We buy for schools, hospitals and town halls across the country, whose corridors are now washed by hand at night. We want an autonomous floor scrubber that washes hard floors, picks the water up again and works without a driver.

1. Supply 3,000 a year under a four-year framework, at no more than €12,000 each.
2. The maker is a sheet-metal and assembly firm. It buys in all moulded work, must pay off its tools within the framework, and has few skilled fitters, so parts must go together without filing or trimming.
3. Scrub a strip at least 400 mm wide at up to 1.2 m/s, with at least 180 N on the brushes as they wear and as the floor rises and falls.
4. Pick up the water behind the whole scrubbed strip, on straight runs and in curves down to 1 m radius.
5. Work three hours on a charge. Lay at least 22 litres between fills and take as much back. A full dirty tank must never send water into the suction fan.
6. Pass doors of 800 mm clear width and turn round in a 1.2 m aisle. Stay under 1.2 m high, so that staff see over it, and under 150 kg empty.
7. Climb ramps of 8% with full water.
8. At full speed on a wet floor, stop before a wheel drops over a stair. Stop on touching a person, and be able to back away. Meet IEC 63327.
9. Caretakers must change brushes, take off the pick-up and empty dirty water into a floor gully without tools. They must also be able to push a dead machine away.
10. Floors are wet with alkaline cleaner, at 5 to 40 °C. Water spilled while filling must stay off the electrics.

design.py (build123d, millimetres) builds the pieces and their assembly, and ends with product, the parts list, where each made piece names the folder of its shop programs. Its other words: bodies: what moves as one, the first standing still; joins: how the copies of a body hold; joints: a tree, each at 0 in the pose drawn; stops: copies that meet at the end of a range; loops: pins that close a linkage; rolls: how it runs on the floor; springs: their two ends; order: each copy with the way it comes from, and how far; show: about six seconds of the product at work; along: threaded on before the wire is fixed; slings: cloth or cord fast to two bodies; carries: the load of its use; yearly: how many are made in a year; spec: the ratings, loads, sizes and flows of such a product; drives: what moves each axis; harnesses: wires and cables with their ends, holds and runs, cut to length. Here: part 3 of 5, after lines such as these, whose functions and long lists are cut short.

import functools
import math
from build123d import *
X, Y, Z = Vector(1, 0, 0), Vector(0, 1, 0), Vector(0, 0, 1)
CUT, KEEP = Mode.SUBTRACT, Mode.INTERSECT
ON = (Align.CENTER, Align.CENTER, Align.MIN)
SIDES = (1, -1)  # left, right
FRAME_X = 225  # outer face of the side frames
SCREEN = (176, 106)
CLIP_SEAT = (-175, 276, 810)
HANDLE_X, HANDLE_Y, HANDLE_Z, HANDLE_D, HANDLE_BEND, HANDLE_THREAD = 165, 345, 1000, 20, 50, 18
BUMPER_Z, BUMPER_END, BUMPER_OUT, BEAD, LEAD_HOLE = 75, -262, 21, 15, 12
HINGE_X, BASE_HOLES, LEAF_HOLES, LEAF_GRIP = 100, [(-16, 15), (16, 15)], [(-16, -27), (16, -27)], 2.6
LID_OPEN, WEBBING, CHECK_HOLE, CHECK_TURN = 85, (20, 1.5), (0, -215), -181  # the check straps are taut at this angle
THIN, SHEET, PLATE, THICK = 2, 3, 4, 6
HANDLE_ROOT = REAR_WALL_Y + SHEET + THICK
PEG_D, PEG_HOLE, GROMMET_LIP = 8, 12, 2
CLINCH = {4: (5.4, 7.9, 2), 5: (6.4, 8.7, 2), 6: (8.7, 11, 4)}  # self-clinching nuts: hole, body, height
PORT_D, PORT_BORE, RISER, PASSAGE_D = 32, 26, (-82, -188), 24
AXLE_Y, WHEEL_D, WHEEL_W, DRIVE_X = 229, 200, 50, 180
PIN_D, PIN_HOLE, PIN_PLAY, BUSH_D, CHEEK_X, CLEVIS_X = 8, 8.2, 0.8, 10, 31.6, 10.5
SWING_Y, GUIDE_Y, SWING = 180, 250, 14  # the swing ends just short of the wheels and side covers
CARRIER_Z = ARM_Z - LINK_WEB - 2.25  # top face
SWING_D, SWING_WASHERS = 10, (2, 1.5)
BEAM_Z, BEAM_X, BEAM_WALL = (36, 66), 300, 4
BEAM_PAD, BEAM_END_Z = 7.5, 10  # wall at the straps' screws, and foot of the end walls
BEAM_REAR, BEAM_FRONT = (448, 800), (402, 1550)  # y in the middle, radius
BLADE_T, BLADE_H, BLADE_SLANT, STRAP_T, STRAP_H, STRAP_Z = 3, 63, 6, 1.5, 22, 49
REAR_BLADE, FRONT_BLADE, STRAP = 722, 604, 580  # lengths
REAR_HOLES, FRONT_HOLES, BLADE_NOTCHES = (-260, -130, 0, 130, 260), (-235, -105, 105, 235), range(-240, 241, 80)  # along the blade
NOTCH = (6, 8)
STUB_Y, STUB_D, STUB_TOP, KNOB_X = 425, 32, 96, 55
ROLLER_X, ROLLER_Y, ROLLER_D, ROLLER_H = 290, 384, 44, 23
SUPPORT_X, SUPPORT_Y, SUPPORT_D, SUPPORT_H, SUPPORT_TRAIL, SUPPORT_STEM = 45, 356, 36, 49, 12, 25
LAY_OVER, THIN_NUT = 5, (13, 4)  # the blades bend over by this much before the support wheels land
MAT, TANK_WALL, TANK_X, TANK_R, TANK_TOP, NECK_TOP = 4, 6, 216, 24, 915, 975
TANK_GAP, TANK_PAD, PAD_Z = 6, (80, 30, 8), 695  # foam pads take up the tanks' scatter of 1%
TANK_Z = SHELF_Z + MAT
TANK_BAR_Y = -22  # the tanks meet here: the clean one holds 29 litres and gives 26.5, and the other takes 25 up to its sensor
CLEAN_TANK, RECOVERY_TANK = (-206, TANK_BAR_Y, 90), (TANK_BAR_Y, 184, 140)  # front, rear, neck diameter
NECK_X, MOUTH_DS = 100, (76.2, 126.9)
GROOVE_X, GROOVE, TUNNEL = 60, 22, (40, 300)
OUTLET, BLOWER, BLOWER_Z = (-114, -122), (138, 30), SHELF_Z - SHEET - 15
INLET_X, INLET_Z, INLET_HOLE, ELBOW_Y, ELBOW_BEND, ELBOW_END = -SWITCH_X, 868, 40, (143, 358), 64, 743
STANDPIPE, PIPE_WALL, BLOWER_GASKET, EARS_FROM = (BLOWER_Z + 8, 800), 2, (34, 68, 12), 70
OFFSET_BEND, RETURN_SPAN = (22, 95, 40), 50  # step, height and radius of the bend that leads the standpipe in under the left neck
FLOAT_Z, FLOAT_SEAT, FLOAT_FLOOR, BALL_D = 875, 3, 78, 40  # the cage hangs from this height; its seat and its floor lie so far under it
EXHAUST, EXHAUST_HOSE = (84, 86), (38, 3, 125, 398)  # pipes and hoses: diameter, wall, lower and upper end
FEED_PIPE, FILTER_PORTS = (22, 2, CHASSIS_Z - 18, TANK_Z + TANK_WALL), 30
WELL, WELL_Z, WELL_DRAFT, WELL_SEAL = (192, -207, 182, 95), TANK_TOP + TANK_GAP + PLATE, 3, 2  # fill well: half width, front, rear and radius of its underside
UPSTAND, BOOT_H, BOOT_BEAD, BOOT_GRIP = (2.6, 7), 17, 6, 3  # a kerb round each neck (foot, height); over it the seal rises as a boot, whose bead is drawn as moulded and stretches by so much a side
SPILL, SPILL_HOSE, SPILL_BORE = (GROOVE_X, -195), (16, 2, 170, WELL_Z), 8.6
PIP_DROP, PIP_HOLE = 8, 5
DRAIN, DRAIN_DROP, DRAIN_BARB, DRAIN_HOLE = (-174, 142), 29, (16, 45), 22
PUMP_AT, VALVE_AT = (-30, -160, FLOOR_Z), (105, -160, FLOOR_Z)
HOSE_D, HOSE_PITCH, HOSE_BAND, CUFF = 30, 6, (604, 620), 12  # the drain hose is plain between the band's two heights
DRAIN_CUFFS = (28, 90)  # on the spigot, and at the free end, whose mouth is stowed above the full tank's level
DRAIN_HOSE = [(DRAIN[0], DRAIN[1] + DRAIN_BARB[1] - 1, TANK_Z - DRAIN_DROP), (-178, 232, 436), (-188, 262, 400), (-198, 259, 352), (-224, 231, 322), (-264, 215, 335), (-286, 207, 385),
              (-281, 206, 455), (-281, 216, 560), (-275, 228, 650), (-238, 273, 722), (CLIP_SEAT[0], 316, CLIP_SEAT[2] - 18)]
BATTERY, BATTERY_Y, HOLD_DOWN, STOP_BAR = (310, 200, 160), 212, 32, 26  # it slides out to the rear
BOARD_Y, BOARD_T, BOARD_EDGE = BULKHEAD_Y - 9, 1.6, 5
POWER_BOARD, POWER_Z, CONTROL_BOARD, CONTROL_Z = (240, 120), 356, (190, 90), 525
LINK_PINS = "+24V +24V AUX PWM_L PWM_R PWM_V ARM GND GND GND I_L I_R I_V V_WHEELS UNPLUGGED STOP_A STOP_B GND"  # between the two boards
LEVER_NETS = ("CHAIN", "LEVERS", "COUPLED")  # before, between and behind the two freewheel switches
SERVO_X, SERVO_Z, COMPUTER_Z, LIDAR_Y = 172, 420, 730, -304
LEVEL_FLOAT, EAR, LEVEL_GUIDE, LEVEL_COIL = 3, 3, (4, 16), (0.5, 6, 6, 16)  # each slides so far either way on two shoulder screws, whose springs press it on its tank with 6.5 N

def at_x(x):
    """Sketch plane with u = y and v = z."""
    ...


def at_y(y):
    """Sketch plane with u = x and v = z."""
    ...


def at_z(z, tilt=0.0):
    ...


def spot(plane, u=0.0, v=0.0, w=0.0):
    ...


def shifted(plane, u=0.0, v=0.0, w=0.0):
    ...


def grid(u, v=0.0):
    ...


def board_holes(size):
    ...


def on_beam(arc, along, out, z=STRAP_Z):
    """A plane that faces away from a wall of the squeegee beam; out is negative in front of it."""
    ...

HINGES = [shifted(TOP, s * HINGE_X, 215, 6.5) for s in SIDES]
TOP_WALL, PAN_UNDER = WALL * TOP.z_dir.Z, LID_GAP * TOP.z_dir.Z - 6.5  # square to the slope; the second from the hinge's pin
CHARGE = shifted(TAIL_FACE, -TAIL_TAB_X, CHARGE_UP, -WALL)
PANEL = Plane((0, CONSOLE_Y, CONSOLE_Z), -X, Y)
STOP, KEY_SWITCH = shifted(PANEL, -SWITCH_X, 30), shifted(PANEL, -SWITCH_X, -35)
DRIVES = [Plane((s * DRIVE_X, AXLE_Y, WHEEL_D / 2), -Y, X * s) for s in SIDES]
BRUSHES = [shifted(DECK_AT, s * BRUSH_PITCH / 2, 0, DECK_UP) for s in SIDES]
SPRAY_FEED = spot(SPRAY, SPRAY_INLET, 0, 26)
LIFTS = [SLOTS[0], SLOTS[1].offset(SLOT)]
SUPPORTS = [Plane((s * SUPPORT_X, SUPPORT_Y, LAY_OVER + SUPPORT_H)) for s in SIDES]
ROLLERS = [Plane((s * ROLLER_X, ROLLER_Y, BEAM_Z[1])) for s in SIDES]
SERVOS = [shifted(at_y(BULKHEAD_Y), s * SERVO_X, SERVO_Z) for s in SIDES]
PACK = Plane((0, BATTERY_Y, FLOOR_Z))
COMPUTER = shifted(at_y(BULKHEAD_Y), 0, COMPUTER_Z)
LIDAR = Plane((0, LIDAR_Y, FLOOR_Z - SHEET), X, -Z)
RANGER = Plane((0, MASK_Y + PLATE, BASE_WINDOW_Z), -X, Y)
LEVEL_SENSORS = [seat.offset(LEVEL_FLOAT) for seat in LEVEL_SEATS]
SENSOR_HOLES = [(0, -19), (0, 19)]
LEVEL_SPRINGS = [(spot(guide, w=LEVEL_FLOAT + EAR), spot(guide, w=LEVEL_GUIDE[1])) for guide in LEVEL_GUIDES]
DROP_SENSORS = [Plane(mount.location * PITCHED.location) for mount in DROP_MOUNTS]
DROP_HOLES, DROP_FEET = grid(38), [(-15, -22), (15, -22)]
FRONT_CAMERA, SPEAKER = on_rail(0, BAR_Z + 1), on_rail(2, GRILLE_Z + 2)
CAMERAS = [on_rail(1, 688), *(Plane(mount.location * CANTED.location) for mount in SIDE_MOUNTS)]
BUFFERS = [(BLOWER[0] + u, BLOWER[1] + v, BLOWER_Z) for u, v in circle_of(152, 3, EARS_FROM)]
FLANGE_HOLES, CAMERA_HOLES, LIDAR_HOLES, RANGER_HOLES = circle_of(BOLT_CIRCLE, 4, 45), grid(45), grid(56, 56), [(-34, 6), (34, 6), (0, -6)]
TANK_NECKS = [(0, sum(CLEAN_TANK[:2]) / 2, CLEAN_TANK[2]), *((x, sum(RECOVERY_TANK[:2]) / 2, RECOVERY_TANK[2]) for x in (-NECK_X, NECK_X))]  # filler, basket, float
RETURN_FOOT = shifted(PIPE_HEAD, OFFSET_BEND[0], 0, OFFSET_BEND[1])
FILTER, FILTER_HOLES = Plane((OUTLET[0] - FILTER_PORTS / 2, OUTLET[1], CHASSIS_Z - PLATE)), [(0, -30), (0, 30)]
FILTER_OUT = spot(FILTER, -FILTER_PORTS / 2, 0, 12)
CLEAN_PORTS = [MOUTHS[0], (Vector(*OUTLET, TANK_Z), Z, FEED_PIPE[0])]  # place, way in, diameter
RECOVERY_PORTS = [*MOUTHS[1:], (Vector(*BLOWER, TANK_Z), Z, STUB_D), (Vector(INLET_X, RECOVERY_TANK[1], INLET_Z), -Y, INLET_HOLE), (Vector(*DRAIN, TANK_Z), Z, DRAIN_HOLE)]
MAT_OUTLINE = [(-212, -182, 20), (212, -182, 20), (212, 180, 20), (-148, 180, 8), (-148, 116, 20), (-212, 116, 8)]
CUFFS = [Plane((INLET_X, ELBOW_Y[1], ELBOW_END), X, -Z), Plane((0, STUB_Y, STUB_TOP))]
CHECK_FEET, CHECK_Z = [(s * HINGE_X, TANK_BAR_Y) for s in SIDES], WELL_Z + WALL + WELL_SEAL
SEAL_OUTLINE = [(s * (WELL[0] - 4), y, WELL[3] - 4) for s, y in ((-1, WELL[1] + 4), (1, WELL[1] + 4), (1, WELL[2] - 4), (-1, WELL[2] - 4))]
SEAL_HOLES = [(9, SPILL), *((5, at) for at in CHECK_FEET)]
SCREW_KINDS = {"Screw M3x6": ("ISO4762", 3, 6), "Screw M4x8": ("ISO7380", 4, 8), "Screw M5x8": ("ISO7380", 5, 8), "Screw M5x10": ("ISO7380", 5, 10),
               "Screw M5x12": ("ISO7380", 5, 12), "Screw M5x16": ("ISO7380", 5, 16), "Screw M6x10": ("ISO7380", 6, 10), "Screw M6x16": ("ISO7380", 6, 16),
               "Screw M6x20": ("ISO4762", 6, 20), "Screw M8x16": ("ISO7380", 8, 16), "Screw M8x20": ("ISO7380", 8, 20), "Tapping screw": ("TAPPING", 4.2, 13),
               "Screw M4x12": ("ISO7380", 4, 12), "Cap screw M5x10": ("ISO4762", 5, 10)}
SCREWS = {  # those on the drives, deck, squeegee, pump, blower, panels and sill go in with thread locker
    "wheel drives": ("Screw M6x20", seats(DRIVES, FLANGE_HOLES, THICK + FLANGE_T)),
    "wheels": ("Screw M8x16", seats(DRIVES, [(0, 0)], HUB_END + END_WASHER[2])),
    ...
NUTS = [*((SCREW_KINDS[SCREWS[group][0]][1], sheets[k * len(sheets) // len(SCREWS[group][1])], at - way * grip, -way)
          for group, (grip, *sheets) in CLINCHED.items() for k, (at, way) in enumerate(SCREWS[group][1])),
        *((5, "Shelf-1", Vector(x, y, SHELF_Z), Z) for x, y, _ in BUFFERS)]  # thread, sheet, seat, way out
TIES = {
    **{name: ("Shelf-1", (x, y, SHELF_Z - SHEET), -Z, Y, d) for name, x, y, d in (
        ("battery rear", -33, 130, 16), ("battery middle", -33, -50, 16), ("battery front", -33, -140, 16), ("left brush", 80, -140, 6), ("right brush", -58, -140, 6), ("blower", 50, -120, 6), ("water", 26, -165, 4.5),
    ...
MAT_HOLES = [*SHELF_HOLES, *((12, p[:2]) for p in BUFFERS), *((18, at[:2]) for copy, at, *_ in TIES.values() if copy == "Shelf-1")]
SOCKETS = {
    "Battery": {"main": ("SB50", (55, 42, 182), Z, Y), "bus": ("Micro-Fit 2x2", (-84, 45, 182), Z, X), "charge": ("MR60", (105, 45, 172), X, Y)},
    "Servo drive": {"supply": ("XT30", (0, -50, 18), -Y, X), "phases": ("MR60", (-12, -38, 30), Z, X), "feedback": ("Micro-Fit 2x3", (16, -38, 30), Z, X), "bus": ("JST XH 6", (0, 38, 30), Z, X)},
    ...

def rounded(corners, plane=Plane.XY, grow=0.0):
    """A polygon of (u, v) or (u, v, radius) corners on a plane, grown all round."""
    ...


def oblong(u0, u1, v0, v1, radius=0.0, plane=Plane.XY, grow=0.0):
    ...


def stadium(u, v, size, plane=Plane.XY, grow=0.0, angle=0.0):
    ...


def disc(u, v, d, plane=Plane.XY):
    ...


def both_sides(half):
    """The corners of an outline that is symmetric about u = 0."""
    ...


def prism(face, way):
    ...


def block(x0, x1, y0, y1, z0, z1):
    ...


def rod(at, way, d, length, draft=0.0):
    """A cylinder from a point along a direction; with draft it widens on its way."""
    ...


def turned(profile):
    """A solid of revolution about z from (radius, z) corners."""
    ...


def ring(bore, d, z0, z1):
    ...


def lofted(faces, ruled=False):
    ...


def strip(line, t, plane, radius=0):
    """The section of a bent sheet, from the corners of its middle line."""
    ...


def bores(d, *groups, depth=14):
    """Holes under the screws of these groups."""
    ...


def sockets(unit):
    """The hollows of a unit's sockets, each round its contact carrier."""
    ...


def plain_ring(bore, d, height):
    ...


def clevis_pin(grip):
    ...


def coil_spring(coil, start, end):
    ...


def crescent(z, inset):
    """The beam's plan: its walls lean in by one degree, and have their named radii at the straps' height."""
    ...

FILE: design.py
def beam_casting():
    low, top = BEAM_Z
    with BuildPart() as beam:
        loft([crescent(low, 0), crescent(top, 0)])
        loft([crescent(low - 1, BEAM_WALL), crescent(top - BEAM_WALL, BEAM_WALL)], mode=CUT)  # suction chamber
        between = prism(rounded(both_sides([(BEAM_X - 2.9, BEAM_END_Z - 1), (BEAM_X - 3.4, low + 1)]), at_y(300)), Y * 200)
        add(lofted([crescent(BEAM_END_Z, 0.9), crescent(low, 0)]) - between)  # these close the ends between the blades
        for arc, s, holes in ((BEAM_REAR, 1, REAR_HOLES), (BEAM_FRONT, -1, FRONT_HOLES)):
            for wall in (on_beam(arc, along, -s * BEAM_WALL / 2) for along in holes):  # pads for the threads
                loft([oblong(-5, 5, 0, BEAM_PAD - BEAM_WALL / 2, 1.5, Plane(wall.origin + Z * up, wall.x_dir * s, Z), up * 0.02) for up in (-7, 14)])
        split(bisect_by=at_y(BEAM_REAR[0] + 0.1), keep=Keep.TOP)  # land for the gate
        add([rod((s * KNOB_X, STUB_Y, top - 15), Z, 14, 12, 2) for s in SIDES])
        add([rod(spot(roller, w=-15), Z, 13.4, 12, 2) for roller in ROLLERS])
        add([*(rod((s * KNOB_X, STUB_Y, top), -Z, 5.8, 16, 1) for s in SIDES), *(rod(roller.origin, -Z, 4.2, 16, 1) for roller in ROLLERS)], mode=CUT)  # cored for the taps
        add(rod((0, STUB_Y, STUB_TOP), -Z, STUB_D, STUB_TOP - top + 1, 1))  # for a 32 mm hose cuff
        add(rod((0, STUB_Y, STUB_TOP), -Z, STUB_D - 6, 40, 1), mode=CUT)
    return beam.part


def make_squeegee_beam():
    with BuildPart() as beam:
        add(beam_casting())
        add([rod((s * KNOB_X, STUB_Y, BEAM_Z[1]), -Z, 8, 16) for s in SIDES], mode=CUT)
        add([rod(roller.origin, -Z, 6, 16) for roller in ROLLERS], mode=CUT)
        add(bores(5, "rear strap", "front strap", depth=13), mode=CUT)
    return beam.part


def curved_strip(arc, near, far, length, z0, z1, holes, slant=0.0):
    """A strip that lies along a wall of the beam, from near to far off it."""
    y, radius = arc
    with BuildPart() as band:
        with BuildSketch(at_z(z0)):
            with Locations((0, y - radius)):
                Circle(radius + max(near, far))
                Circle(radius + min(near, far), mode=CUT)
        extrude(amount=z1 - z0)
        split(bisect_by=at_y(250), keep=Keep.BOTTOM)
        for s in SIDES:
            end = on_beam(arc, s * length / 2, 1, z0)
            split(bisect_by=Plane(end.origin, z_dir=end.x_dir * s * (z1 - z0) - Z * slant), keep=Keep.TOP)
        add([rod(hole.origin, -hole.z_dir, 5.5, 20) for hole in (on_beam(arc, along, 10) for along in holes)], mode=CUT)
    return band.part


def make_rear_blade():
    return curved_strip(BEAM_REAR, 0, BLADE_T, REAR_BLADE, 0, BLADE_H, REAR_HOLES, BLADE_SLANT)


def make_front_blade():
    with BuildPart() as blade:
        add(curved_strip(BEAM_FRONT, 0, -BLADE_T, FRONT_BLADE, 0, BLADE_H, FRONT_HOLES))
        for notch in (on_beam(BEAM_FRONT, along, 5, 0) for along in BLADE_NOTCHES):  # these let the water in
            extrude(oblong(-NOTCH[0] / 2, NOTCH[0] / 2, -NOTCH[1], NOTCH[1], plane=notch), 12, -notch.z_dir, mode=CUT)
    return blade.part


def make_rear_strap():
    return curved_strip(BEAM_REAR, BLADE_T, BLADE_T + STRAP_T, STRAP, STRAP_Z - STRAP_H / 2, STRAP_Z + STRAP_H / 2, REAR_HOLES)


def make_front_strap():
    return curved_strip(BEAM_FRONT, -BLADE_T, -BLADE_T - STRAP_T, STRAP, STRAP_Z - STRAP_H / 2, STRAP_Z + STRAP_H / 2, FRONT_HOLES)


def make_squeegee_carrier():
    high, low = CARRIER_Z - THICK / 2, BEAM_Z[1] + THICK / 2
    with BuildPart() as carrier:
        extrude(strip([(SWING_Y - 18, high), (298, high), (298, low), (STUB_Y + 16, low)], THICK, at_x(-72)), 144, X)
        extrude(rounded(both_sides([(18, SWING_Y - 18, 10), (72, 275, 10), (72, STUB_Y + 16, 6), (26, STUB_Y + 16, 6), (26, STUB_Y - 28, 20)])), 200, Z, mode=KEEP)
        with BuildSketch(at_z(CARRIER_Z)):
            SlotArc(Edge.make_circle(GUIDE_Y - SWING_Y, Plane((0, SWING_Y, 0)), 90.2 - SWING, 89.8 + SWING), SWING_D + 0.8)
        extrude(amount=-THICK, mode=CUT)
        add([rod((0, SWING_Y, CARRIER_Z), -Z, SWING_D + 0.3, THICK), *(rod(support.origin, Z, 8.5, SUPPORT_STEM) for support in SUPPORTS)], mode=CUT)
        for s in SIDES:  # open to the rear: a beam that snags slips out from under its knobs
            extrude(stadium(s * KNOB_X, STUB_Y + 15, (9, 39), at_z(BEAM_Z[1])), THICK, Z, mode=CUT)
    return carrier.part


def make_support_stem():
    with BuildPart() as stem:
        revolve(rounded([(0, SUPPORT_STEM), (4, SUPPORT_STEM), (4, 0), (12, 0), (12, -4), (4, -4), (4, -8.2), (7, -8.2), (7, -9.7), (0, -9.7)], Plane.XZ), Axis.Z)
    return stem.part


def make_support_fork():
    axle = SUPPORT_D / 2 - SUPPORT_H
    with BuildPart() as fork:
        add(ring(8.1, 28, -8.1, -4.1))
        for s in SIDES:
            extrude(rounded([(-9, -7), (SUPPORT_TRAIL - 5, axle - 6, 4), (SUPPORT_TRAIL + 7, axle - 6, 4), (9, -7)], at_x(s * 8.1)), 2, X * s)
        add(rod((-12, SUPPORT_TRAIL, axle), X, 5, 24))
    return fork.part


def make_support_wheel():
    with BuildPart() as wheel:
        revolve(rounded([(2.55, -8), (6, -8), (7, -6.5), (SUPPORT_D / 2, -6.5, 3), (SUPPORT_D / 2, 6.5, 3), (7, 6.5), (6, 8), (2.55, 8)], Plane.XZ), Axis.Z)
    return wheel.part


def make_adjusting_nut():
    """ISO 4035 M8."""
    flats, height = THIN_NUT
    with BuildPart() as nut:
        with BuildSketch():
            RegularPolygon(flats / 2, 6, major_radius=False)
        extrude(amount=height)
        Hole(4)
    return nut.part


def shoulder_screw(d, length):
    """ISO 7379; the shoulder stands on z = 0."""
    thread, tip, head, high = {4: (3, 4, 7, 3), 8: (6, 11, 13, 5.5), 10: (8, 13, 16, 7)}[d]
    r, top = d / 2 - 0.01, length + high
    with BuildPart() as screw:
        revolve(rounded([(0, -tip), (thread / 2, -tip), (thread / 2, 0), (r, 0), (r, length), (head / 2, length), (head / 2, top), (0, top)], Plane.XZ), Axis.Z)
        with BuildSketch(at_z(top)):
            RegularPolygon(d / 4, 6, major_radius=False)
        extrude(amount=-0.6 * high, mode=CUT)
    return screw.part


def lock_nut(d, flats, hexagon, height):
    """ISO 7040."""
    r, c = flats / 2, 0.06 * flats
    with BuildPart() as nut:
        with BuildSketch():
            RegularPolygon(r, 6, major_radius=False)
        extrude(amount=height)
        revolve(rounded([(d / 2, 0), (r, 0), (1.16 * r, c), (1.16 * r, hexagon - c), (r, hexagon), (0.94 * r, hexagon), (0.8 * r, height), (d / 2, height)], Plane.XZ), Axis.Z, mode=KEEP)
    return nut.part


def clinch_nut(d):
    hole, body, height = CLINCH[d]
    with BuildPart() as nut:
        revolve(rounded([(d / 2, -0.9), (hole / 2, -0.9), (hole / 2, 0), (body / 2, 0), (body / 2, height), (d / 2, height)], Plane.XZ), Axis.Z)
    return nut.part


def make_wall_roller():
    r, h = ROLLER_D / 2, ROLLER_H / 2
    half = [(4.22, h), (7, h), (7.2, 1.5, 1), (r - 3.4, 1.5, 1), (r - 3.2, h), (r - 0.2, h, 1.5)]
    with BuildPart() as roller:
        revolve(rounded([(4.1, h), *((c[0], h + c[1], *c[2:]) for c in half), (r, h), *((c[0], h - c[1], *c[2:]) for c in reversed(half))], Plane.XZ), Axis.Z)
    return roller.part


def make_star_knob():
    with BuildPart() as knob:
        revolve(rounded([(0, -20), (4, -20), (4, 0), (7, 0), (7, 13), (20, 15), (20, 26, 3), (0, 26)], Plane.XZ), Axis.Z)
        with PolarLocations(23, 5):
            Cylinder(9, 60, mode=CUT)
    return knob.part


# ---- Tanks and plumbing ----
def tank_necks(necks, inset):
    top = TANK_TOP - inset
    return [Pos(x, y) * turned([(0, top - 9), (d / 2 + 3.5, top - 9), (d / 2 + 3.5, top), (d / 2 - inset, top, 3 + inset), (d / 2 - inset, NECK_TOP - inset), (0, NECK_TOP - inset)]) for x, y, d in necks]


def clean_body(inset=0.0):
    """Two upright grooves stiffen its front and its back; the well's drain runs down one of them."""
    front, rear, _ = CLEAN_TANK
    groove = [(-27, 0, 14), (-11, GROOVE, 8), (11, GROOVE, 8), (27, 0, 14)]
    half = [*((GROOVE_X + u, front + v, r) for u, v, r in groove), (TANK_X, front, TANK_R), (TANK_X, rear, TANK_R), *((GROOVE_X - u, rear - v, r) for u, v, r in groove)]
    with BuildPart() as body:
        extrude(rounded(both_sides(half), at_z(TANK_Z + inset), -inset), TANK_TOP - TANK_Z - 2 * inset, Z)
        fillet(body.edges().filter_by(Plane.XY), TANK_R / 2 - inset)
        add(tank_necks(TANK_NECKS[:1], inset))
    return body.part


def recovery_body(inset=0.0):
    """A tunnel ties its front to its back against the vacuum; each of the two chambers has a neck to clean it through."""
    front, rear, _ = RECOVERY_TANK
    sections = [stadium(0, (TANK_Z + TANK_TOP) / 2, TUNNEL, at_y(y), inset + flare) for y, flare in ((front, 5), ((front + rear) / 2, 0), (rear, 5))]
    with BuildPart() as body:
        add(block(inset - TANK_X, TANK_X - inset, front + inset, rear - inset, TANK_Z + inset, TANK_TOP - inset))
        fillet(body.edges(), TANK_R - inset)
        add(lofted(sections, True), mode=CUT)
        fillet([edge for face in body.faces().filter_by(Axis.Y) for wire in face.inner_wires() for edge in wire.edges()], TANK_R - inset)
        add(tank_necks(TANK_NECKS[1:], inset))
    return body.part


def hollow_tank(body, ports):
    with BuildPart() as tank:
        add(body())
        add(body(TANK_WALL), mode=CUT)
        add([rod(at - way, way, d, 10) for at, way, d in ports], mode=CUT)
    return tank.part

def make_clean_tank():
    return hollow_tank(clean_body, CLEAN_PORTS)


def make_recovery_tank():
    return hollow_tank(recovery_body, RECOVERY_PORTS)


def make_tank_mat():
    with BuildPart() as mat:
        extrude(rounded(MAT_OUTLINE), MAT, Z)
        add([rod((x, y, 0), Z, d, MAT) for d, (x, y) in MAT_HOLES], mode=CUT)
    return mat.part


def make_tank_pad():
    with BuildPart() as pad:
        Box(*TANK_PAD, align=ON)
    return pad.part


def boots(out):
    """The room under the seal's boot at each neck, grown outward."""
    knee, foot, lip = UPSTAND[1] + 1, TANK_GAP + UPSTAND[0] + 0.4, BOOT_BEAD / 2 - BOOT_GRIP - 0.7 * WELL_SEAL
    return [Pos(x, y) * turned([(0, 0), (d / 2 + foot + out, 0), (d / 2 + foot + out - 0.3, knee + 0.4 * out), (d / 2 + lip + 1.4 * out, BOOT_H), (0, BOOT_H)]) for x, y, d in TANK_NECKS]


def make_well_seal():
    """It lines the floor of the fill well and closes on the two screws; its three conical lips follow the necks."""
    with BuildPart() as seal:
        extrude(rounded(SEAL_OUTLINE), WELL_SEAL, Z)
        add(boots(WELL_SEAL))
        add(boots(0), mode=CUT)
        for x, y, d in TANK_NECKS:
            with Locations((x, y, BOOT_H)):
                Torus((d + BOOT_BEAD) / 2 - BOOT_GRIP, BOOT_BEAD / 2)
        add([rod((x, y, 0), Z, d, WELL_SEAL) for d, (x, y) in SEAL_HOLES], mode=CUT)
    return seal.part


def straight_pipe(d, wall, low, high):
    return plain_ring(d - 2 * wall, d, high - low)


def make_spill_hose():
    return straight_pipe(*SPILL_HOSE)


def make_exhaust_hose():
    return straight_pipe(*EXHAUST_HOSE)


def make_feed_pipe():
    return straight_pipe(*FEED_PIPE)


def cap_profile(neck, skirt, crown):
    """It is stretched over the neck."""
    r = round(0.975 * neck) / 2
    return [(0, 0), (r, 0), (r + 0.3, -skirt), (r + 4.3, -skirt), (r + 4, crown, 3), (0, crown)]


def make_filler_cap():
    with BuildPart() as cap:
        revolve(rounded(cap_profile(CLEAN_TANK[2], 16, 3), Plane.XZ), Axis.Z)
        Hole(1)  # vent
    return cap.part


def make_tank_cover():
    with BuildPart() as cover:
        revolve(rounded(cap_profile(RECOVERY_TANK[2], 20, 8), Plane.XZ), Axis.Z)
    return cover.part


def make_debris_basket():
    with BuildPart() as basket:
        revolve(rounded([(0, -200), (55, -200), (62.5, 0), (67, 0), (67, 1), (61.5, 1), (54, -199), (0, -199)], Plane.XZ), Axis.Z)
        add(rod((INLET_X + NECK_X, 0, INLET_Z - NECK_TOP), Y, 44, 80), mode=CUT)
        with Locations((0, 0, -200)), GridLocations(16, 16, 5, 5):
            Box(10, 10, 4, mode=CUT)
    return basket.part


def make_standpipe():
    length = STANDPIPE[1] - STANDPIPE[0]
    with BuildPart() as pipe:
        Cylinder(STUB_D / 2, length, align=ON)
        Hole(STUB_D / 2 - PIPE_WALL)
        add(pip_holes(0, length - PIP_DROP), mode=CUT)
    return pipe.part


def pips():
    return [rod((s * 15.4, 0, -PIP_DROP), X * s, PIP_HOLE - 0.2, 2) for s in SIDES]


def pip_holes(x, z):
    """The pips of the next fitting catch in these."""
    return rod((x - STUB_D / 2 - 1, 0, z), X, PIP_HOLE, STUB_D + 2)


def snap_socket():
    return [turned([(16, -15), (19, -15), (19, 3), (15, 3), (15, 0), (16, 0)]), *pips()]


def make_offset_bend():
    step, height, radius = OFFSET_BEND
    with BuildPart() as bend:
        with BuildLine():
            FilletPolyline((0, 0, 0), (0, 0, 20), (step, 0, height - 32), (step, 0, height), radius=radius)
        with BuildSketch():
            Circle(STUB_D / 2)
            Circle(STUB_D / 2 - PIPE_WALL, mode=CUT)
        sweep()
        add(snap_socket())
        add(pip_holes(step, height - PIP_DROP), mode=CUT)
    return bend.part


def make_return_bend():
    """It stands up in the left neck, and turns the standpipe's mouth downward."""
    end = FLOAT_Z - RETURN_FOOT.origin.Z
    with BuildPart() as bend:
        with BuildSketch():
            Circle(STUB_D / 2)
            Circle(STUB_D / 2 - PIPE_WALL, mode=CUT)
        revolve(axis=Axis((RETURN_SPAN / 2, 0, 0), Y), revolution_arc=180)
        add(snap_socket())
        with Locations((RETURN_SPAN, 0)):
            add(ring(STUB_D - 2 * PIPE_WALL, STUB_D, end, 0))
        add(pip_holes(RETURN_SPAN, end + PIP_DROP), mode=CUT)
    return bend.part


def make_float_cage():
    """Its z points down: rising water lifts the ball onto the seat."""
    seat, foot = STUB_D / 2 - PIPE_WALL, FLOAT_FLOOR + 2
    with BuildPart() as cage:
        revolve(rounded([(16, -15), (19, -15), (19, 0), (23, 0), (23, foot, 4), (0, foot), (0, FLOAT_FLOOR), (BALL_D / 2 + 0.3, FLOAT_FLOOR), (BALL_D / 2 + 0.3, FLOAT_SEAT), (seat, FLOAT_SEAT), (seat, 0), (16, 0)], Plane.XZ), Axis.Z)
        add(pips())
        with Locations((0, 0, 41)), PolarLocations(22, 8):
            Box(8, 9, 66, mode=CUT)
    return cage.part


def make_float_ball():
    with BuildPart() as ball:
        Sphere(BALL_D / 2)
    return ball.part


def make_blower():
    outlet = Vector(*EXHAUST, EXHAUST_HOSE[3]) - Vector(*BLOWER, BLOWER_Z)
    duct = Vector(outlet.X, outlet.Y)
    with BuildPart() as blower:
        revolve(rounded([(17, 0), (64, 0, 4), (64, -52, 8), (44, -52), (44, -112, 6), (0, -112), (0, -20), (17, -20)], Plane.XZ), Axis.Z)
        with Locations((0, 0, -3)), PolarLocations(70, 3, EARS_FROM):
            Box(28, 18, 3, align=ON)
        add([rod((x - BLOWER[0], y - BLOWER[1], 1), -Z, 5.5, 6) for x, y, _ in BUFFERS], mode=CUT)
        add([rod((0, 0, -30), duct, 36, duct.length), rod(outlet, Z, 44, 46), rod(outlet, -Z, STUB_D + 1, 25)])  # exhaust with its muffler and hose spigot
        for way in (rod((0, 0, -15), -Z, 100, 25), rod((0, 0, -30), duct, 26, duct.length), rod(outlet - Z * 25, Z, 28, 66)):
            add(way, mode=CUT)
    return blower.part


def make_rubber_buffer():
    with BuildPart() as buffer:
        revolve(rounded([(2.5, 0), (7.5, 0), (7.5, 15), (2.5, 15), (2.5, 21), (0, 21), (0, 6), (2.5, 6)], Plane.XZ), Axis.Z)
    return buffer.part


def make_blower_gasket():
    return plain_ring(*BLOWER_GASKET)


def grommet(bore, hole, wall):
    r, lip = hole / 2, hole / 2 + 3
    with BuildPart() as part:
        revolve(rounded([(bore / 2, -GROMMET_LIP), (lip, -GROMMET_LIP), (lip, 0), (r, 0), (r, wall), (r + 1.2, wall), (r, wall + 2), (bore / 2, wall + 2)], Plane.XZ), Axis.Z)
    return part.part


def make_suction_elbow():
    with BuildPart() as elbow:
        with BuildLine():
            FilletPolyline((0, ELBOW_Y[0], INLET_Z), (0, ELBOW_Y[1], INLET_Z), (0, ELBOW_Y[1], ELBOW_END), radius=ELBOW_BEND)
        with BuildSketch(shifted(at_y(ELBOW_Y[0]), 0, INLET_Z)):
            Circle(STUB_D / 2)
            Circle(STUB_D / 2 - PIPE_WALL, mode=CUT)
        sweep()
    return elbow.part


def make_hose_cuff():
    r = STUB_D / 2
    with BuildPart() as cuff:
        revolve(rounded([(r - 1, -22), (r + 4, -22, 1), (r + 5, 0), (r + 5, CUFF, 2), (r - 1, CUFF)], Plane.XZ), Axis.Z)
    return cuff.part


def make_drain_spigot():
    """An elbow in the tank's floor, so that the tank runs empty."""
    root, tip = DRAIN_BARB
    with BuildPart() as spigot:
        revolve(rounded([(0, TANK_WALL), (DRAIN_HOLE / 2, TANK_WALL), (DRAIN_HOLE / 2, 0), (19, 0), (19, -4), (14, -4), (14, -DRAIN_DROP - 16, 2), (0, -DRAIN_DROP - 16)], Plane.XZ), Axis.Z)
        with Locations(Plane((0, 0, -DRAIN_DROP), z_dir=Y)):
            add(turned([(0, 0), (12, 0), (12, root), (12.4, root), (12.4, tip - 6), (13, tip - 6), (11.5, tip), (0, tip)]))
        add(rod((0, 0, TANK_WALL), -Z, 18.4, DRAIN_DROP + TANK_WALL + 10), mode=CUT)
        add(rod((0, 0, -DRAIN_DROP), Y, 18, tip), mode=CUT)
    return spigot.part


def make_drain_hose():
    """A ribbed hose with a plain cuff at each end."""
    path = Edge.make_spline([Vector(p) for p in DRAIN_HOSE], [Y, Z], scale=False)
    count = 2 * round(path.length / HOSE_PITCH)
    planes, across = [], X
    for k in range(count + 1):
        way = path % (k / count)
        across = (across - way * across.dot(way)).normalized()
        planes.append(Plane(path @ (k / count), across, way))
    cuffs = planes[0].offset(-DRAIN_CUFFS[0]), planes[-1].offset(DRAIN_CUFFS[1])
    outside = [disc(0, 0, HOSE_D, cuffs[0]), *(disc(0, 0, HOSE_D - 3.6 * (k % 2 and not HOSE_BAND[0] < p.origin.Z < HOSE_BAND[1]), p) for k, p in enumerate(planes)), disc(0, 0, HOSE_D, cuffs[1])]
    inside = [disc(0, 0, 24, p) for p in (cuffs[0], *planes[::2], cuffs[1])]
    ends = [Face(outside[k].outer_wire(), [inside[k].outer_wire()]) for k in (0, -1)]
    with BuildPart() as hose:
        add(Solid(Shell([*lofted(outside, True).faces()[:-2], *lofted(inside, True).faces()[:-2], *ends])), clean=False)
    return hose.part


def band_clip(d):
    with BuildPart() as clamp:
        add([rod((0, -6, 0), Y, d + 2, 12), *(block(s * 5, s * 6.3, -6, 6, -d / 2 - 9, 0) for s in SIDES)])
        add(rod((0, -6, 0), Y, d - 0.6, 12), mode=CUT)
    return clamp.part


def make_drain_plug():
    with BuildPart() as plug:
        revolve(rounded([(0, -18), (12.6, -18, 2), (12.6, 0), (17, 0), (17, 8, 2), (0, 8)], Plane.XZ), Axis.Z)
    return plug.part


def make_hose_clip():
    reach = DRAIN_HOSE[-1][1] - CLIP_SEAT[1]
    with BuildPart() as clip:
        add([rod((0, 0, 0), Y, 13, reach - 14), rod((0, reach, -8), Z, HOSE_D + 6, 16)])
        add([rod((0, reach, -9), Z, HOSE_D - 1, 18), block(-12, 12, reach, reach + 20, -9, 9), rod((0, 0, 0), Y, 5, 15)], mode=CUT)
    return clip.part


def make_water_filter():
    """It hangs under the chassis behind the right side cover: a shut-off cock in its head, a drain cock under its bowl."""
    port, socket = FILTER_PORTS / 2, FEED_PIPE[2] - FILTER.origin.Z
    with BuildPart() as strainer:
        extrude(oblong(-12, 12, -37, 37, 6), 3, -Z)
        extrude(oblong(-26, 34, -19, 19, 8), 26, -Z)
        add([rod((port, 0, 0), Z, 32, 12), rod((-port, 0, 0), Z, 12, 12), turned([(0, -26), (24, -26), (24, -64, 6), (8, -64), (8, -80), (0, -80)])])
        for x, z in ((-26, -13), (-7, -72)):
            add([rod((x, 0, z), -X, 8, 8), block(x - 7, x - 17, -12, 12, z - 2, z + 2)])
        add([rod((u, v, 0), -Z, 4.5, 3) for u, v in FILTER_HOLES], mode=CUT)
        for way in (rod((port, 0, socket), Z, FEED_PIPE[0], 30), rod((port, 0, 0), -Z, 10, 32), rod((0, 0, -30), -Z, 42, 30), rod((-port, 0, 12), -Z, 5, 44), rod((0, 0, -80), Z, 10, 4)):
            add(way, mode=CUT)
    return strainer.part


def make_pump():
    with BuildPart() as pump:
        extrude(oblong(-33, 33, -43, 43, 5), 3, Z)
        add([block(-20, 20, -16, 16, 3, 12), rod((-50, 0, 30), X, 48, 100), rod((-60, 0, 30), X, 14, 120)])
        with Locations(*grid(50, 72)):
            Hole(2.25)
    return pump.part


def make_valve():
    with BuildPart() as valve:
        extrude(oblong(-12, 12, -31, 31, 4), 3, Z)
        add([block(-20, 38, -13, 13, 3, 42), rod((-2, 0, 42), Z, 26, 32), rod((-30, 0, 30), X, 14, 12), rod((30, 0, 42), Z, 12, 10)])
        with Locations((0, -24), (0, 24)):
            Hole(2.25)
    return valve.part


# ---- Handle, hinges and electrics ----
def make_handle():
    root, thread = HANDLE_ROOT, SHEET + THICK + HANDLE_THREAD
    with BuildPart() as handle:
        with BuildLine():
            FilletPolyline(*((x, y, HANDLE_Z) for x, y in ((HANDLE_X, root), (HANDLE_X, HANDLE_Y), (-HANDLE_X, HANDLE_Y), (-HANDLE_X, root))), radius=HANDLE_BEND)
        with BuildSketch(shifted(at_y(root), HANDLE_X, HANDLE_Z)):
            Circle(HANDLE_D / 2)
        sweep()
        add(bores(8, "handle", depth=thread), mode=CUT)  # M8
        add(bores(6.8, "handle", depth=thread + 2.4), mode=CUT)
    return handle.part


def make_hinge_base():
    with BuildPart() as leaf:
        add([block(-30, 30, 7, 23, -6.5, -1.5), block(-14, 14, 0, 8, -6.5, -1.5), rod((-14, 0, 0), X, 12, 28), rod((-30, 0, 0), X, 6, 60)])
        with Locations(*BASE_HOLES):
            Hole(2.75)
    return leaf.part


def make_hinge_leaf():
    top = PAN_UNDER
    with BuildPart() as leaf:
        add(block(-30, 30, -37, -7, top - 5, top))
        for s in SIDES:
            add([block(s * 14.1, s * 30, -8, 0, top - 5, top), rod((s * 14.1, 0, 0), X * s, 12, 15.9)])
        add(rod((-31, 0, 0), X, 6.04, 62), mode=CUT)
        add([rod((u, v, top - LEAF_GRIP), -Z, 10.5, 5) for u, v in LEAF_HOLES], mode=CUT)
        with Locations(*LEAF_HOLES):
            Hole(2.75)
    return leaf.part


def make_hinge_plate():
    """It lies in the lid, over a hinge and a check strap."""
    with BuildPart() as plate:
        extrude(oblong(-25, 25, CHECK_HOLE[1] - 25, LEAF_HOLES[0][1] + 8, 6), THIN, Z)
        with Locations(*LEAF_HOLES, CHECK_HOLE):
            Hole(CLINCH[5][0] / 2)
    return plate.part


def make_check_strap():
    """It lies folded in the fill well under the shut lid."""
    (w, t), under = WEBBING, shifted(HINGES[0], -HINGE_X, CHECK_HOLE[1], PAN_UNDER - WEBBING[1] / 2)
    low, end, turn = CHECK_Z + t / 2, spot(under, 0, 10), spot(under, 0, (CHECK_TURN - under.origin.Y) / under.y_dir.Y)
    with BuildPart() as strap:
        extrude(strip([(TANK_BAR_Y + 10, low), (CHECK_TURN, low), (turn.Y, turn.Z), (end.Y, end.Z)], t, at_x(-w / 2), 22), w, X)
        add([rod((0, TANK_BAR_Y, low - t), Z, 5.3, 2 * t), rod(spot(under, w=-t), under.z_dir, 5.3, 2 * t)], mode=CUT)
    return strap.part


def bare_board(size):
    with BuildPart() as board:
        Box(*size, BOARD_T, align=ON)
        with Locations(*board_holes(size)):
            Hole(1.6)
    return board.part


def make_power_board():
    return bare_board(POWER_BOARD)


def make_control_board():
    return bare_board(CONTROL_BOARD)


def make_battery():
    with BuildPart() as pack:
        Box(*BATTERY, align=ON)
        fillet(pack.edges().filter_by(Axis.Z), 8)
        fillet(pack.edges().group_by(Axis.Z)[-1], 4)
        extrude(oblong(-105, 105, 21, 63, 4, at_z(BATTERY[2])), 22, Z)
        add(sockets("Battery"), mode=CUT)
    return pack.part


def finned_case(unit, size, holes):
    """A bought case with cooling fins on a flanged base."""
    with BuildPart() as case:
        Box(size[0], holes[1] + 12, 3, align=ON)
        Box(*size, align=ON)
        with Locations((0, 0, size[2])), GridLocations(9, 0, int(size[0] / 9) - 1, 1):
            Box(5, size[1] / 2, 10, mode=CUT)
        with Locations(*grid(*holes)):
            Hole(2.25)
        add(sockets(unit), mode=CUT)
    return case.part


def make_lidar():
    with BuildPart() as lidar:
        extrude(oblong(-36, 36, -36, 36, 8), 24, Z)
        revolve(rounded([(0, 24), (33, 24), (33, 34), (31, 35), (29, 57, 3), (0, 57)], Plane.XZ), Axis.Z)
        add(rod((0, 0, 0), -Z, 14, 10))
        add([rod((u, v, 0), Z, 4, 8) for u, v in LIDAR_HOLES], mode=CUT)
    return lidar.part


def make_ranger():
    with BuildPart() as bar:
        extrude(oblong(-112, 112, -15, 15, 5), 18, Z)
        add([rod((s * 95, 0, 0), -Z, 22, 9) for s in SIDES])
        add([rod((u, v, 0), Z, 4, 8) for u, v in RANGER_HOLES], mode=CUT)
        add(sockets("Range sensor"), mode=CUT)
    return bar.part


def depth_camera(unit, size, depth, lenses):
    with BuildPart() as camera:
        extrude(stadium(0, 0, size), depth, Z)
        add([rod((u, 0, depth), -Z, 10, 1.5) for u in lenses], mode=CUT)
        add([rod((u, v, 0), Z, 3, 6) for u, v in CAMERA_HOLES], mode=CUT)
        add(sockets(unit), mode=CUT)
    return camera.part


def make_speaker():
    with BuildPart() as speaker:
        extrude(oblong(-45, 45, -19, 19, 5), 24, Z)
        extrude(stadium(0, 0, (78, 30), at_z(24)), 2, -Z, mode=CUT)
        add([rod((u, v, 0), Z, 3, 6) for u, v in CAMERA_HOLES], mode=CUT)
    return speaker.part


def make_level_sensor():
    """Its nose lies on the tank's wall; the tank's round edge pushes it back on the way in."""
    with BuildPart() as sensor:
        extrude(stadium(0, 0, (14, 48)), EAR, Z)
        add([rod((0, 0, 0), Z, 28, 12), rod((0, 0, 0), -Z, 22, FRAME_X + LEVEL_FLOAT - TANK_X)])
        chamfer(sensor.edges().sort_by(Axis.Z)[0], 1)
        with Locations(*SENSOR_HOLES):
            Hole(LEVEL_GUIDE[0] / 2 + 0.3)
    return sensor.part


def make_sensor_spring():
    return coil_spring(LEVEL_COIL, *LEVEL_SPRINGS[0])


def make_drop_sensor():
    """It looks along z. From 1.2 m/s the robot stops within 630 on a wet floor, with a tenth of a second to react."""
    with BuildPart() as sensor:
        extrude(stadium(0, 0, (48, 12)), EAR, Z)
        extrude(oblong(-14, 14, -10, 10, 3), 14, Z)
        add([rod((u, v, 14), -Z, 10, 1) for u, v in grid(13)], mode=CUT)
        with Locations(*DROP_HOLES):
            Hole(1.7)
    return sensor.part


def make_screen():
    with BuildPart() as screen:
        with BuildSketch():
            RectangleRounded(SCREEN[0] + 14, SCREEN[1] + 14, 8)
        extrude(amount=3)
        with BuildSketch():
            RectangleRounded(*SCREEN, 3)
        extrude(amount=-22)
        add(sockets("Screen"), mode=CUT)
    return screen.part


def make_stop_button():
    with BuildPart() as button:
        revolve(rounded([(0, -47), (10.5, -47), (10.5, -14), (11, -14), (11, 0), (14.75, 0), (14.75, 11), (9, 11), (9, 20), (20, 20), (20, 39, 9), (0, 39)], Plane.XZ), Axis.Z)
    return button.part


def make_key_switch():
    with BuildPart() as switch:
        revolve(rounded([(0, -40), (10.5, -40), (10.5, -14), (11, -14), (11, 0), (14.75, 0), (14.75, 11, 2), (0, 11)], Plane.XZ), Axis.Z)
        extrude(oblong(-10, 10, 10, 34, 5, at_x(-1)), 2, X)
    return switch.part


def make_charge_socket():
    with BuildPart() as socket:
        revolve(rounded([(0, -22), (10, -22), (10, 0), (12, 0), (12, 10), (9, 10), (9, -2), (0, -2)], Plane.XZ), Axis.Z)
    return socket.part


def make_socket_cap():
    with BuildPart() as cap:
        revolve(rounded([(0, 10), (11.5, 10), (11.5, 4), (14, 4), (14, 12, 1), (0, 12)], Plane.XZ), Axis.Z)
        extrude(stadium(0, -14, (10, 20), at_z(10)), 2, Z)
    return cap.part


HEADS = {("ISO4762", 3): (5.5, 3, 2.5), ("ISO4762", 5): (8.5, 5, 4), ("ISO4762", 6): (10, 6, 5), ("ISO7380", 4): (7.6, 2.2, 2.5), ("ISO7380", 5): (9.5, 2.75, 3),
         ("ISO7380", 6): (10.5, 3.3, 4), ("ISO7380", 8): (14, 4.4, 5), ("TAPPING", 4.2): (8, 3.4, 3)}  # diameter, height, key


def screws_of(name):
    """All copies of one kind of screw, in their places."""
    standard, d, length = SCREW_KINDS[name]
    across, high, key = HEADS[standard, d]
    crown = [(across / 2, high)] if standard == "ISO4762" else [(across / 2, 0.2 * high), (0.42 * across, 0.6 * high), (0.24 * across, high)]
    point = (0.4, 3.3) if standard == "TAPPING" else (0.38 * d, 0.12 * d)
    with BuildPart() as screw:
        revolve(rounded([(0, -length), (point[0], -length), (d / 2, point[1] - length), (d / 2, 0), (across / 2, 0), *crown, (0, high)], Plane.XZ), Axis.Z)
        with BuildSketch(at_z(high)):
            RegularPolygon(key / 2, 6, major_radius=False)
        extrude(amount=-0.55 * high, mode=CUT)
    return [Plane(at, z_dir=way).location * screw.part for kind, places in SCREWS.values() if kind == name for at, way in places]


# ---- Wiring and hoses ----
def plug(copy, name, plane, **words):
    """An end in one of a bought unit's sockets."""
    by, at, out, row = SOCKETS[copy[:-2]][name]
    return {"on": copy, "by": by, "at": list(spot(plane, *at)), "out": list(spot(plane, *out) - plane.origin), "row": list(spot(plane, *row) - plane.origin), **words}


def lead(copy, at, out, by="lead", **words):
    return {"on": copy, "by": by, "at": list(at), "out": list(out), **words}


def on_power(ref, **words):
    return {"board": "Power board-1", "ref": ref, **words}


def on_control(ref, **words):
    return {"board": "Control board-1", "ref": ref, **words}


def wires(a, b, size, amps, *rows):
    """Rows of "net colour pin-on-a pin-on-b"."""
    return [[net, f"{a}.{first}", f"{b}.{second}", f"{size} {colour}", amps] for net, colour, first, second in map(str.split, rows)]


def cores(amps, *rows):
    return [[net, first, second, colour, amps] for net, colour, first, second in map(str.split, rows)]


def harness(name, ends, runs, cover=None, after="Level sensor-2", **words):
    """Ties are named in the runs, and come from the table."""
    holds = {}
    for tie in (stop for run in runs for stop in run if stop in TIES):
        copy, at, normal, along, d = TIES[tie]
        holds[tie] = {"tie": copy, "at": list(Vector(at) + normal * (d / 2 + 0.1)), "along": list(Vector(along).normalized())}
    ways = [{"via": [list(stop) if isinstance(stop, tuple) else stop for stop in run], **({"cover": cover} if cover else {})} for run in runs]
    return {"name": name, "after": after, "ends": ends, "holds": holds, "runs": ways, **words}


def ready_made(name, kind, d, a, b, way, amps=0.0, **words):
    return harness(name, {"a": a, "b": b}, [["a", *way, "b"]], cables=[{"kind": kind, "d": d, "from": "a", "to": "b", **({"amps": amps} if amps else {})}], **words)


def to_computer(name, end, way):
    return ready_made(name.capitalize(), "USB cable", 4, end, plug("Computer-1", name, COMPUTER), way, 0.8)


def round_front(s, z):
    return [(s * 235, -203, z + 3), (s * 227, -226, z), (s * 204, -230, z - 6)]


def round_rear(s, z):
    return [(s * 204, 210, z + 4), (s * 227, 207, z), (s * 236, 185, z - 2)]


def wheel_harnesses(n, side):
    s, servo, out = SIDES[n - 1], f"Servo drive-{n}", (Z - Y).normalized()
    on_servo = {name: plug(servo, name, SERVOS[n - 1]) for name in SOCKETS["Servo drive"]}
    ends = {name: lead(f"Wheel motor-{n}", Vector(s * x, AXLE_Y, WHEEL_D / 2) + out * 40, out) for name, x in (("winding", 105), ("encoder", 75), ("lever", 58))}
    low, high, x = f"{side} chassis", f"{side} floor", s * SERVO_X
    return [
        harness(f"Wheel, {side}", {**ends, "phases": on_servo["phases"], "feedback": on_servo["feedback"], "chain": on_control(f"J{n + 9}")},
                [["winding", 140, low, 310, (s * 194, 58, 206), (s * 194, 10, 246), (s * 194, -38, 285), high, 255, (s * 189, -213, 310), (s * 180, -280, 325), (x - 10, -290, 368), "phases"],
                 ["encoder", 163, low], [high, 250, (s * 200, -213, 312), (s * 198, -268, 325), (x + 16, -280, 368), "feedback"],
                 ["lever", 175, low], [high, 230, (s * 191, -212, 320), (s * 172, -240, 326), (s * 136, -226, 356), f"{side} lever", 185, (s * 130, -228, 465), (s * 118, -262, 505), (s * 96, -264, 513), "chain"]],
                cables=[{"kind": "3x1.5 cable", "d": 7.4, "from": "winding", "to": "phases", "cores": cores(10, "U yellow 1 1", "V green 2 2", "W blue 3 3")},
                        {"kind": "6x0.14 screened cable", "d": 5, "from": "encoder", "to": "feedback",
                         "cores": cores(0.4, "BRAKE+ brown 1 1", "BRAKE- white 2 2", "ENC+ red 3 3", "ENC- black 4 4", "DATA+ green 5 5", "DATA- yellow 6 6")},
                        {"kind": "2x0.25 cable", "d": 4.2, "from": "lever", "to": "chain", "cores": cores(0.1, f"{LEVER_NETS[n - 1]} brown 1 1", f"{LEVER_NETS[n]} white 2 2")}]),
        harness(f"Servo supply, {side}", {"a": on_power(f"J{n + 1}"), "b": on_servo["supply"]}, [["a", 115, (s * 120, -266, 330), (s * 160, -242, 334), "b"]],
                wires=wires("a", "b", "AWG16 silicone", 10, "GND black 1 1", f"SERVO_{side[0].upper()} red 2 2")),
        harness(f"Servo bus, {side}", {"a": on_control(f"J{n + 4}"), "b": on_servo["bus"]}, [["a", 160 - s * 15, (s * 125, -280, 500 - s * 15), "b"]], "twisted",
                wires=wires("a", "b", "AWG24", 0.1, "CANH yellow 1 1", "CANL green 2 2", "GND black 3 3", "STOP_A orange 4 4", "STOP_B violet 5 5", "EDGE grey 6 6")),
    ]


def motor_pair(name, ref, net, amps, end, way, crossed=False):
    """A motor's black lead is its pin 1, and its red lead pin 2; crossed in the plug, they turn it the other way."""
    rows = (f"{net}- red 1 2", f"{net}+ black 2 1") if crossed else (f"{net}- black 1 1", f"{net}+ red 2 2")
    return harness(name, {"a": on_power(ref, keyed="sleeve colour and lead length"), "b": end}, [["b", *way, "a"]], "braid", wires=wires("a", "b", "AWG16 silicone", amps, *rows))


# Supply rails
#   BAT     25.6 V, 25 A while scrubbing, 48 A with all motors at their ratings: battery (own 50 A fuse and protection) to the power board
#   +24V    5 A fuse   BAT through the key switch: control board, computer, stop chain
#   WHEELS  20 A       BAT through its own 40 A relay; diodes lead braking current back to the battery when that is open
#   TOOLS   26 A       BAT through its own 40 A relay: brushes, blower and AUX
#   AUX     5 A fuse   TOOLS to the control board: lifts, pump and valve
#   READY   0.4 A      +24V through a third relay: it precharges WHEELS and TOOLS, and feeds +12V for the gate drivers
#   +5V, 1 A and +3V3, 0.2 A on the control board
#   CHARGE  20 A       the battery's charge port (25 A fuse), dead until the charger's pilot contact closes
# Stop chain, all normally closed: +24V, both freewheel levers' switches (COUPLED), the battery's charge interlock (UNPLUGGED), the two contacts of the stop button.
#   STOP_A holds the relays of WHEELS and TOOLS, STOP_B that of READY; either one takes torque and brake current off both servo drives.
#   The processor reads COUPLED, and screen and speaker warn while a lever is out.
# Bumper: its normally closed strip holds the forward limit input of both servo drives (EDGE). Pressed or broken, it makes them brake at full torque
#   and refuse to go forward, but they can back off; the processor reads it too, and stops brushes and water.
# Wheel motors, their brakes and encoders: one servo drive each, on WHEELS with 15 A and on CAN. Without power, the freewheel levers let it be pushed.
# Brush motors and blower: low-side switches with current measurement on the power board, 15 A each. The left motor's leads are crossed: both discs sweep to the middle.
# The battery's main plug stands upright behind the lower rear cover, under a loop of its leads.
# Lift actuators and their potentiometers, pump, valve, range, drop and level sensors: control board.
# Lidar (Ethernet with power), cameras and screen (USB) and speaker: computer.
HARNESSES = [
    harness("Battery", {"plus": on_power("J1", by="ring M5", out=list(-Y)), "minus": on_power("J9", by="ring M5", out=list(-Y)), "b": plug("Battery-1", "main", PACK, after="Battery-1")},
            [["b", 275, (42, 250, 533), (11, 239, 546), (-22, 228, 531), (-33, 220, 492), (-33, 188, 457), "battery rear", 180, "battery middle", 90, "battery front"],
             ["battery front", 235, (-31, -213, 443), (-27, -262, 442), (-24, -288, 412), "plus"], ["battery front", 235, (-41, -213, 445), (-41, -262, 442), (-42, -288, 412), "minus"]], "sleeve",
            wires=[*wires("minus", "b", "16 mm2 silicone", 48, "GND black 1 1"), *wires("plus", "b", "16 mm2 silicone", 48, "BAT red 1 2")]),
    harness("Charge", {"a": lead("Charge socket-1", spot(CHARGE, w=-22), -CHARGE.z_dir), "b": plug("Battery-1", "charge", PACK, after="Battery-1")},
            [["a", 175, (186, 272, 376), (186, 257, 420), (165, 257, 453), "b"]],
            wires=[*wires("a", "b", "AWG12 silicone", 20, "GND black 1 1", "CHARGE red 2 2"), *wires("a", "b", "AWG18 silicone", 0.01, "PILOT white 3 3")]),
    *wheel_harnesses(1, "left"), *wheel_harnesses(2, "right"),
    motor_pair("Left brush", "J4", "OUT_L", 8, lead("Brush motor-1", spot(BRUSHES[0], w=240), Z), [285, (118, -45, 385), (92, -88, 450), "left brush", 205, (80, -213, 442), (84, -262, 437), (89, -272, 405)], crossed=True),
    motor_pair("Right brush", "J5", "OUT_R", 8, lead("Brush motor-2", spot(BRUSHES[1], w=240), Z), [370, (-122, 20, 385), (-96, -30, 440), (-60, -85, 458), "right brush", 210, (-45, -213, 437), (-52, -262, 437), (-62, -272, 405)]),
    motor_pair("Blower", "J6", "OUT_V", 9, lead("Blower-1", (BLOWER[0], BLOWER[1] - 64, 426), -Y), [170, (125, -62, 428), (70, -62, 440), (52, -88, 460), "blower", 225, (43, -213, 441), (48, -262, 437), (55, -272, 405)]),
    harness("Lifts", {"a": on_control("J2"), "deck": lead("Actuator-1", spot(LIFTS[0], -20, 0, -56), -X), "blade": lead("Actuator-2", spot(LIFTS[1], -20, 0, -56), -X), "pack": plug("Battery-1", "bus", PACK, after="Battery-1")},
            [["blade", 255, (-48, 70, 332), (-60, 88, 380), (-78, 68, 438), (-84, 32, 460), "lifts middle", 153, "lifts front", 200, (-76, -213, 443), (-74, -262, 450), (-71, -272, 485), "a"],
             ["pack", 130, (-84, 240, 500), (-84, 215, 478), (-84, 192, 461), "lifts rear", 168, "lifts middle"], ["deck", 235, (-48, -38, 338), (-62, -80, 385), (-80, -108, 448), "lifts front"]], "braid",
            wires=[*wires("a", "deck", "AWG22", 1.5, "DECK_A red 1 1", "DECK_B blue 2 2"), *wires("a", "deck", "AWG26", 0.01, "+3V3 orange 3 3", "DECK_POT white 4 4", "GND black 5 5"),
                   *wires("a", "blade", "AWG22", 1.5, "BLADE_A red 8 1", "BLADE_B blue 9 2"), *wires("a", "blade", "AWG26", 0.01, "+3V3 orange 10 3", "BLADE_POT white 11 4", "GND black 12 5"),
                   *wires("a", "pack", "AWG24", 0.1, "CANH yellow 6 1", "CANL green 7 2", "COUPLED orange 13 3", "UNPLUGGED grey 14 4")]),
    harness("Water", {"a": on_control("J3"), "pump": lead("Pump-1", Vector(PUMP_AT) + (25, 0, 54), Z), "valve": lead("Solenoid valve-1", Vector(VALVE_AT) + (-2, 0, 74), Z)},
            [["pump", 160, (5, -140, 425), (22, -142, 460), "water", 180, (33, -213, 445), (32, -260, 452), (32, -270, 485), "a"], ["valve", 160, (75, -145, 405), (34, -138, 448), "water"]], "braid",
            wires=[*wires("a", "pump", "AWG22", 0.5, "AUX red 1 1", "PUMP blue 3 2"), *wires("a", "valve", "AWG22", 0.2, "AUX red 2 1", "VALVE grey 4 2")]),
    harness("Nose", {"a": on_control("J4"), "range": plug("Range sensor-1", "serial", RANGER), "strip": lead("Bumper switch-1", (0, -424.6, BUMPER_Z), Y, "M8 3", after="Left skirt-1")},
            [["strip", 130, (0, -366, 92), (-15, -366, 128), "nose flange", 190, (-112, -358, 143), (-122, -325, 170), "nose chassis", 250, (-86, -212, 190), (*RISER, 206), (*RISER, 285), "nose riser",
              255, (-88, -192, 420), (-86, -213, 440), (-90, -266, 462), (-84, -268, 518), "a"], ["range", 80, "nose chassis"]], "braid",
            wires=[*wires("a", "range", "AWG26", 0.2, "+5V brown 1 1", "GND blue 2 3", "TX white 3 2", "RX black 4 4"), *wires("a", "strip", "AWG26", 0.1, "CHAIN grey 5 1", "EDGE orange 6 3")]),
    harness("Drop sensors", {"a": on_control("J9"), **{side: lead(f"Drop sensor-{n}", spot(DROP_SENSORS[n - 1], 0, -10, 8), -DROP_SENSORS[n - 1].y_dir) for n, side in ((1, "left"), (2, "right"))}},
            [["left", 165, (112, -262, 858), (92, -226, 846), "drop left", 195, (-70, -218, 842), "drop right", 172, "drop foot", 115, (-80, -240, 592), (-62, -256, 570), "a"],
             ["right", 170, (-110, -255, 858), (-101, -222, 828), "drop right"]], "braid",
            wires=[*wires("a", "left", "AWG26", 0.08, "+5V brown 1 1", "GND blue 2 2", "DROP_L black 3 3"), *wires("a", "right", "AWG26", 0.08, "+5V brown 5 1", "GND blue 6 2", "DROP_R black 7 3")]),
    harness("Board link", {"a": on_power("J8"), "b": on_control("J1")}, [["a", 150, (3, -278, 425), (1, -278, 472), "b"]], "braid",
            wires=[[net, f"a.{pin}", f"b.{pin}", *{"+24V": ("AWG20 red", 1), "AUX": ("AWG20 orange", 3.7), "GND": ("AWG20 black", 2)}.get(net, ("AWG24 white", 0.01))] for pin, net in enumerate(LINK_PINS.split(), 1)]),
    harness("Computer supply", {"a": on_control("J7"), "b": plug("Computer-1", "supply", COMPUTER)}, [["a", 135, (72, -262, 575), "b"]], "twisted",
            wires=[*wires("a", "b", "AWG20", 1.7, "+24V red 1 1", "GND black 2 2"), *wires("a", "b", "AWG24", 0.1, "CANH yellow 3 3", "CANL green 4 4")]),

    harness("Console", {"a": on_power("J7", keyed="label and lead length"), "stop": lead("Stop button-1", spot(STOP, w=-47), -Y, "JST VH 4"), "key": lead("Key switch-1", spot(KEY_SWITCH, w=-40), -Y, "JST VH 2")},
            [["stop", 120, (112, 204, 926), "console top", 145, (-20, 197, 895), "console across", 115, (-110, 197, 818), "console wall", 150, *round_rear(-1, 800), "console rear", 165, "console middle", 162, "console front", 150, *round_front(-1, 690), "console bulkhead",
              190, "console drop", 140, (-115, -255, 430), (-104, -264, 402), "a"], ["key", 125, (112, 208, 880), "console top"]], "braid",
            wires=[*wires("a", "key", "AWG20", 2.2, "KEY red 1 1", "+24V orange 4 2"), *wires("a", "stop", "AWG22", 0.05, "UNPLUGGED grey 2 1", "STOP_A yellow 5 2", "UNPLUGGED grey 3 3", "STOP_B violet 6 4")]),
    harness("Levels", {"a": on_control("J8"), **{name: lead(f"Level sensor-{n}", spot(LEVEL_SENSORS[n - 1], -14, 0, 7), -Y) for n, name in ((1, "clean"), (2, "full"))}},
            [["full", 255, (235, 104, 818), (234, 92, 775), (230, 20, 710), "levels web", 225, (229, -45, 568), "levels front", 140, *round_front(1, 550), "levels bulkhead", 100, (105, -250, 533), "a"], ["clean", 64, "levels front"]], "braid",
            wires=[*wires("a", "clean", "AWG26", 0.02, "+5V brown 1 1", "GND blue 2 2", "CLEAN black 3 3"), *wires("a", "full", "AWG26", 0.02, "+5V brown 4 1", "GND blue 5 2", "FULL black 6 3")]),
    harness("Speaker", {"a": lead("Speaker-1", spot(SPEAKER, 45, 0, 8), X), "b": plug("Computer-1", "speaker", COMPUTER)}, [["a", 145, (62, -322, 622), (35, -262, 635), "b"]], "twisted",
            wires=wires("a", "b", "AWG24", 0.8, "SPK+ red 1 1", "SPK- black 2 2")),
    ready_made("Lidar", "Cat6", 5.5, lead("Lidar-1", spot(LIDAR, w=-10), Z, "M12 8"), plug("Computer-1", "lidar", COMPUTER), [385, (25, -308, 450), (105, -285, 555), "lidar", 90], 0.2),
    to_computer("front camera", plug("Front camera-1", "usb", FRONT_CAMERA), [155, (-85, -300, 730), (-128, -272, 733)]),
    to_computer("oblique camera", plug("Depth camera-1", "usb", CAMERAS[0]), [170, (-105, -328, 690), (-130, -272, 700)]),
    to_computer("left camera", plug("Depth camera-2", "usb", CAMERAS[1]), [95, (240, -34, 916), "left camera", 110, "left camera front", 140, *round_front(1, 828), "left camera bulkhead", 90]),
    to_computer("right camera", plug("Depth camera-3", "usb", CAMERAS[2]), [145, (-242, 136, 802), (-231, 108, 782), "right camera", 225, "right camera front", 140, *round_front(-1, 828), "right camera bulkhead", 90]),
    to_computer("screen", plug("Screen-1", "usb", PANEL), [185, (45, 208, 850), (90, 200, 815), "screen wall", 140, *round_rear(1, 802), "screen rear", 158, "screen middle", 158, "screen front", 140, *round_front(1, 780), "screen bulkhead", 80]),
    ready_made("Tank hose", "PU hose 6x4", 6, lead("Water filter-1", FILTER_OUT, Z, "fitting"), lead("Pump-1", Vector(PUMP_AT) + (-60, 0, 30), -X, "fitting"), [165, (-146, -126, 285), (-132, -152, 314)]),
    ready_made("Pump hose", "PU hose 6x4", 6, lead("Pump-1", Vector(PUMP_AT) + (60, 0, 30), X, "fitting"), lead("Solenoid valve-1", Vector(VALVE_AT) + (-30, 0, 30), -X, "fitting"), [45]),
    ready_made("Spray hose", "PU hose 6x4", 6, lead("Solenoid valve-1", Vector(VALVE_AT) + (30, 0, 52), Z, "fitting"), lead("Spray bar-1", SPRAY_FEED, Z, "fitting"),
               [435, (132, -157, 395), (106, -137, 428), (80, -117, 395), (77, -115, 285)]),
    ready_made("Suction hose", "black stretch hose", 36, lead("Suction elbow-1", spot(CUFFS[0], w=CUFF), -Z, "fitting", drawn="Hose cuff-1"),
               lead("Squeegee beam-1", spot(CUFFS[1], w=CUFF), Z, "fitting", drawn="Hose cuff-2"), [662, (-68, 400, 430)], after="Hose cuff-2"),
]


def placed(planes, part):
    return [plane.location * part for plane in planes]


def facing(at, way=Z):
    return Plane(Vector(at), z_dir=way)


def along_drives(z):
    return [drive.offset(z) for drive in DRIVES]


def pins_of(pins):
    return placed([facing(at - X * half, X) for at, half in pins], clevis_pin(2 * pins[0][1] + PIN_PLAY))


def nuts_of(size):
    return placed([facing(at, way) for d, _, at, way in NUTS if d == size], clinch_nut(size))
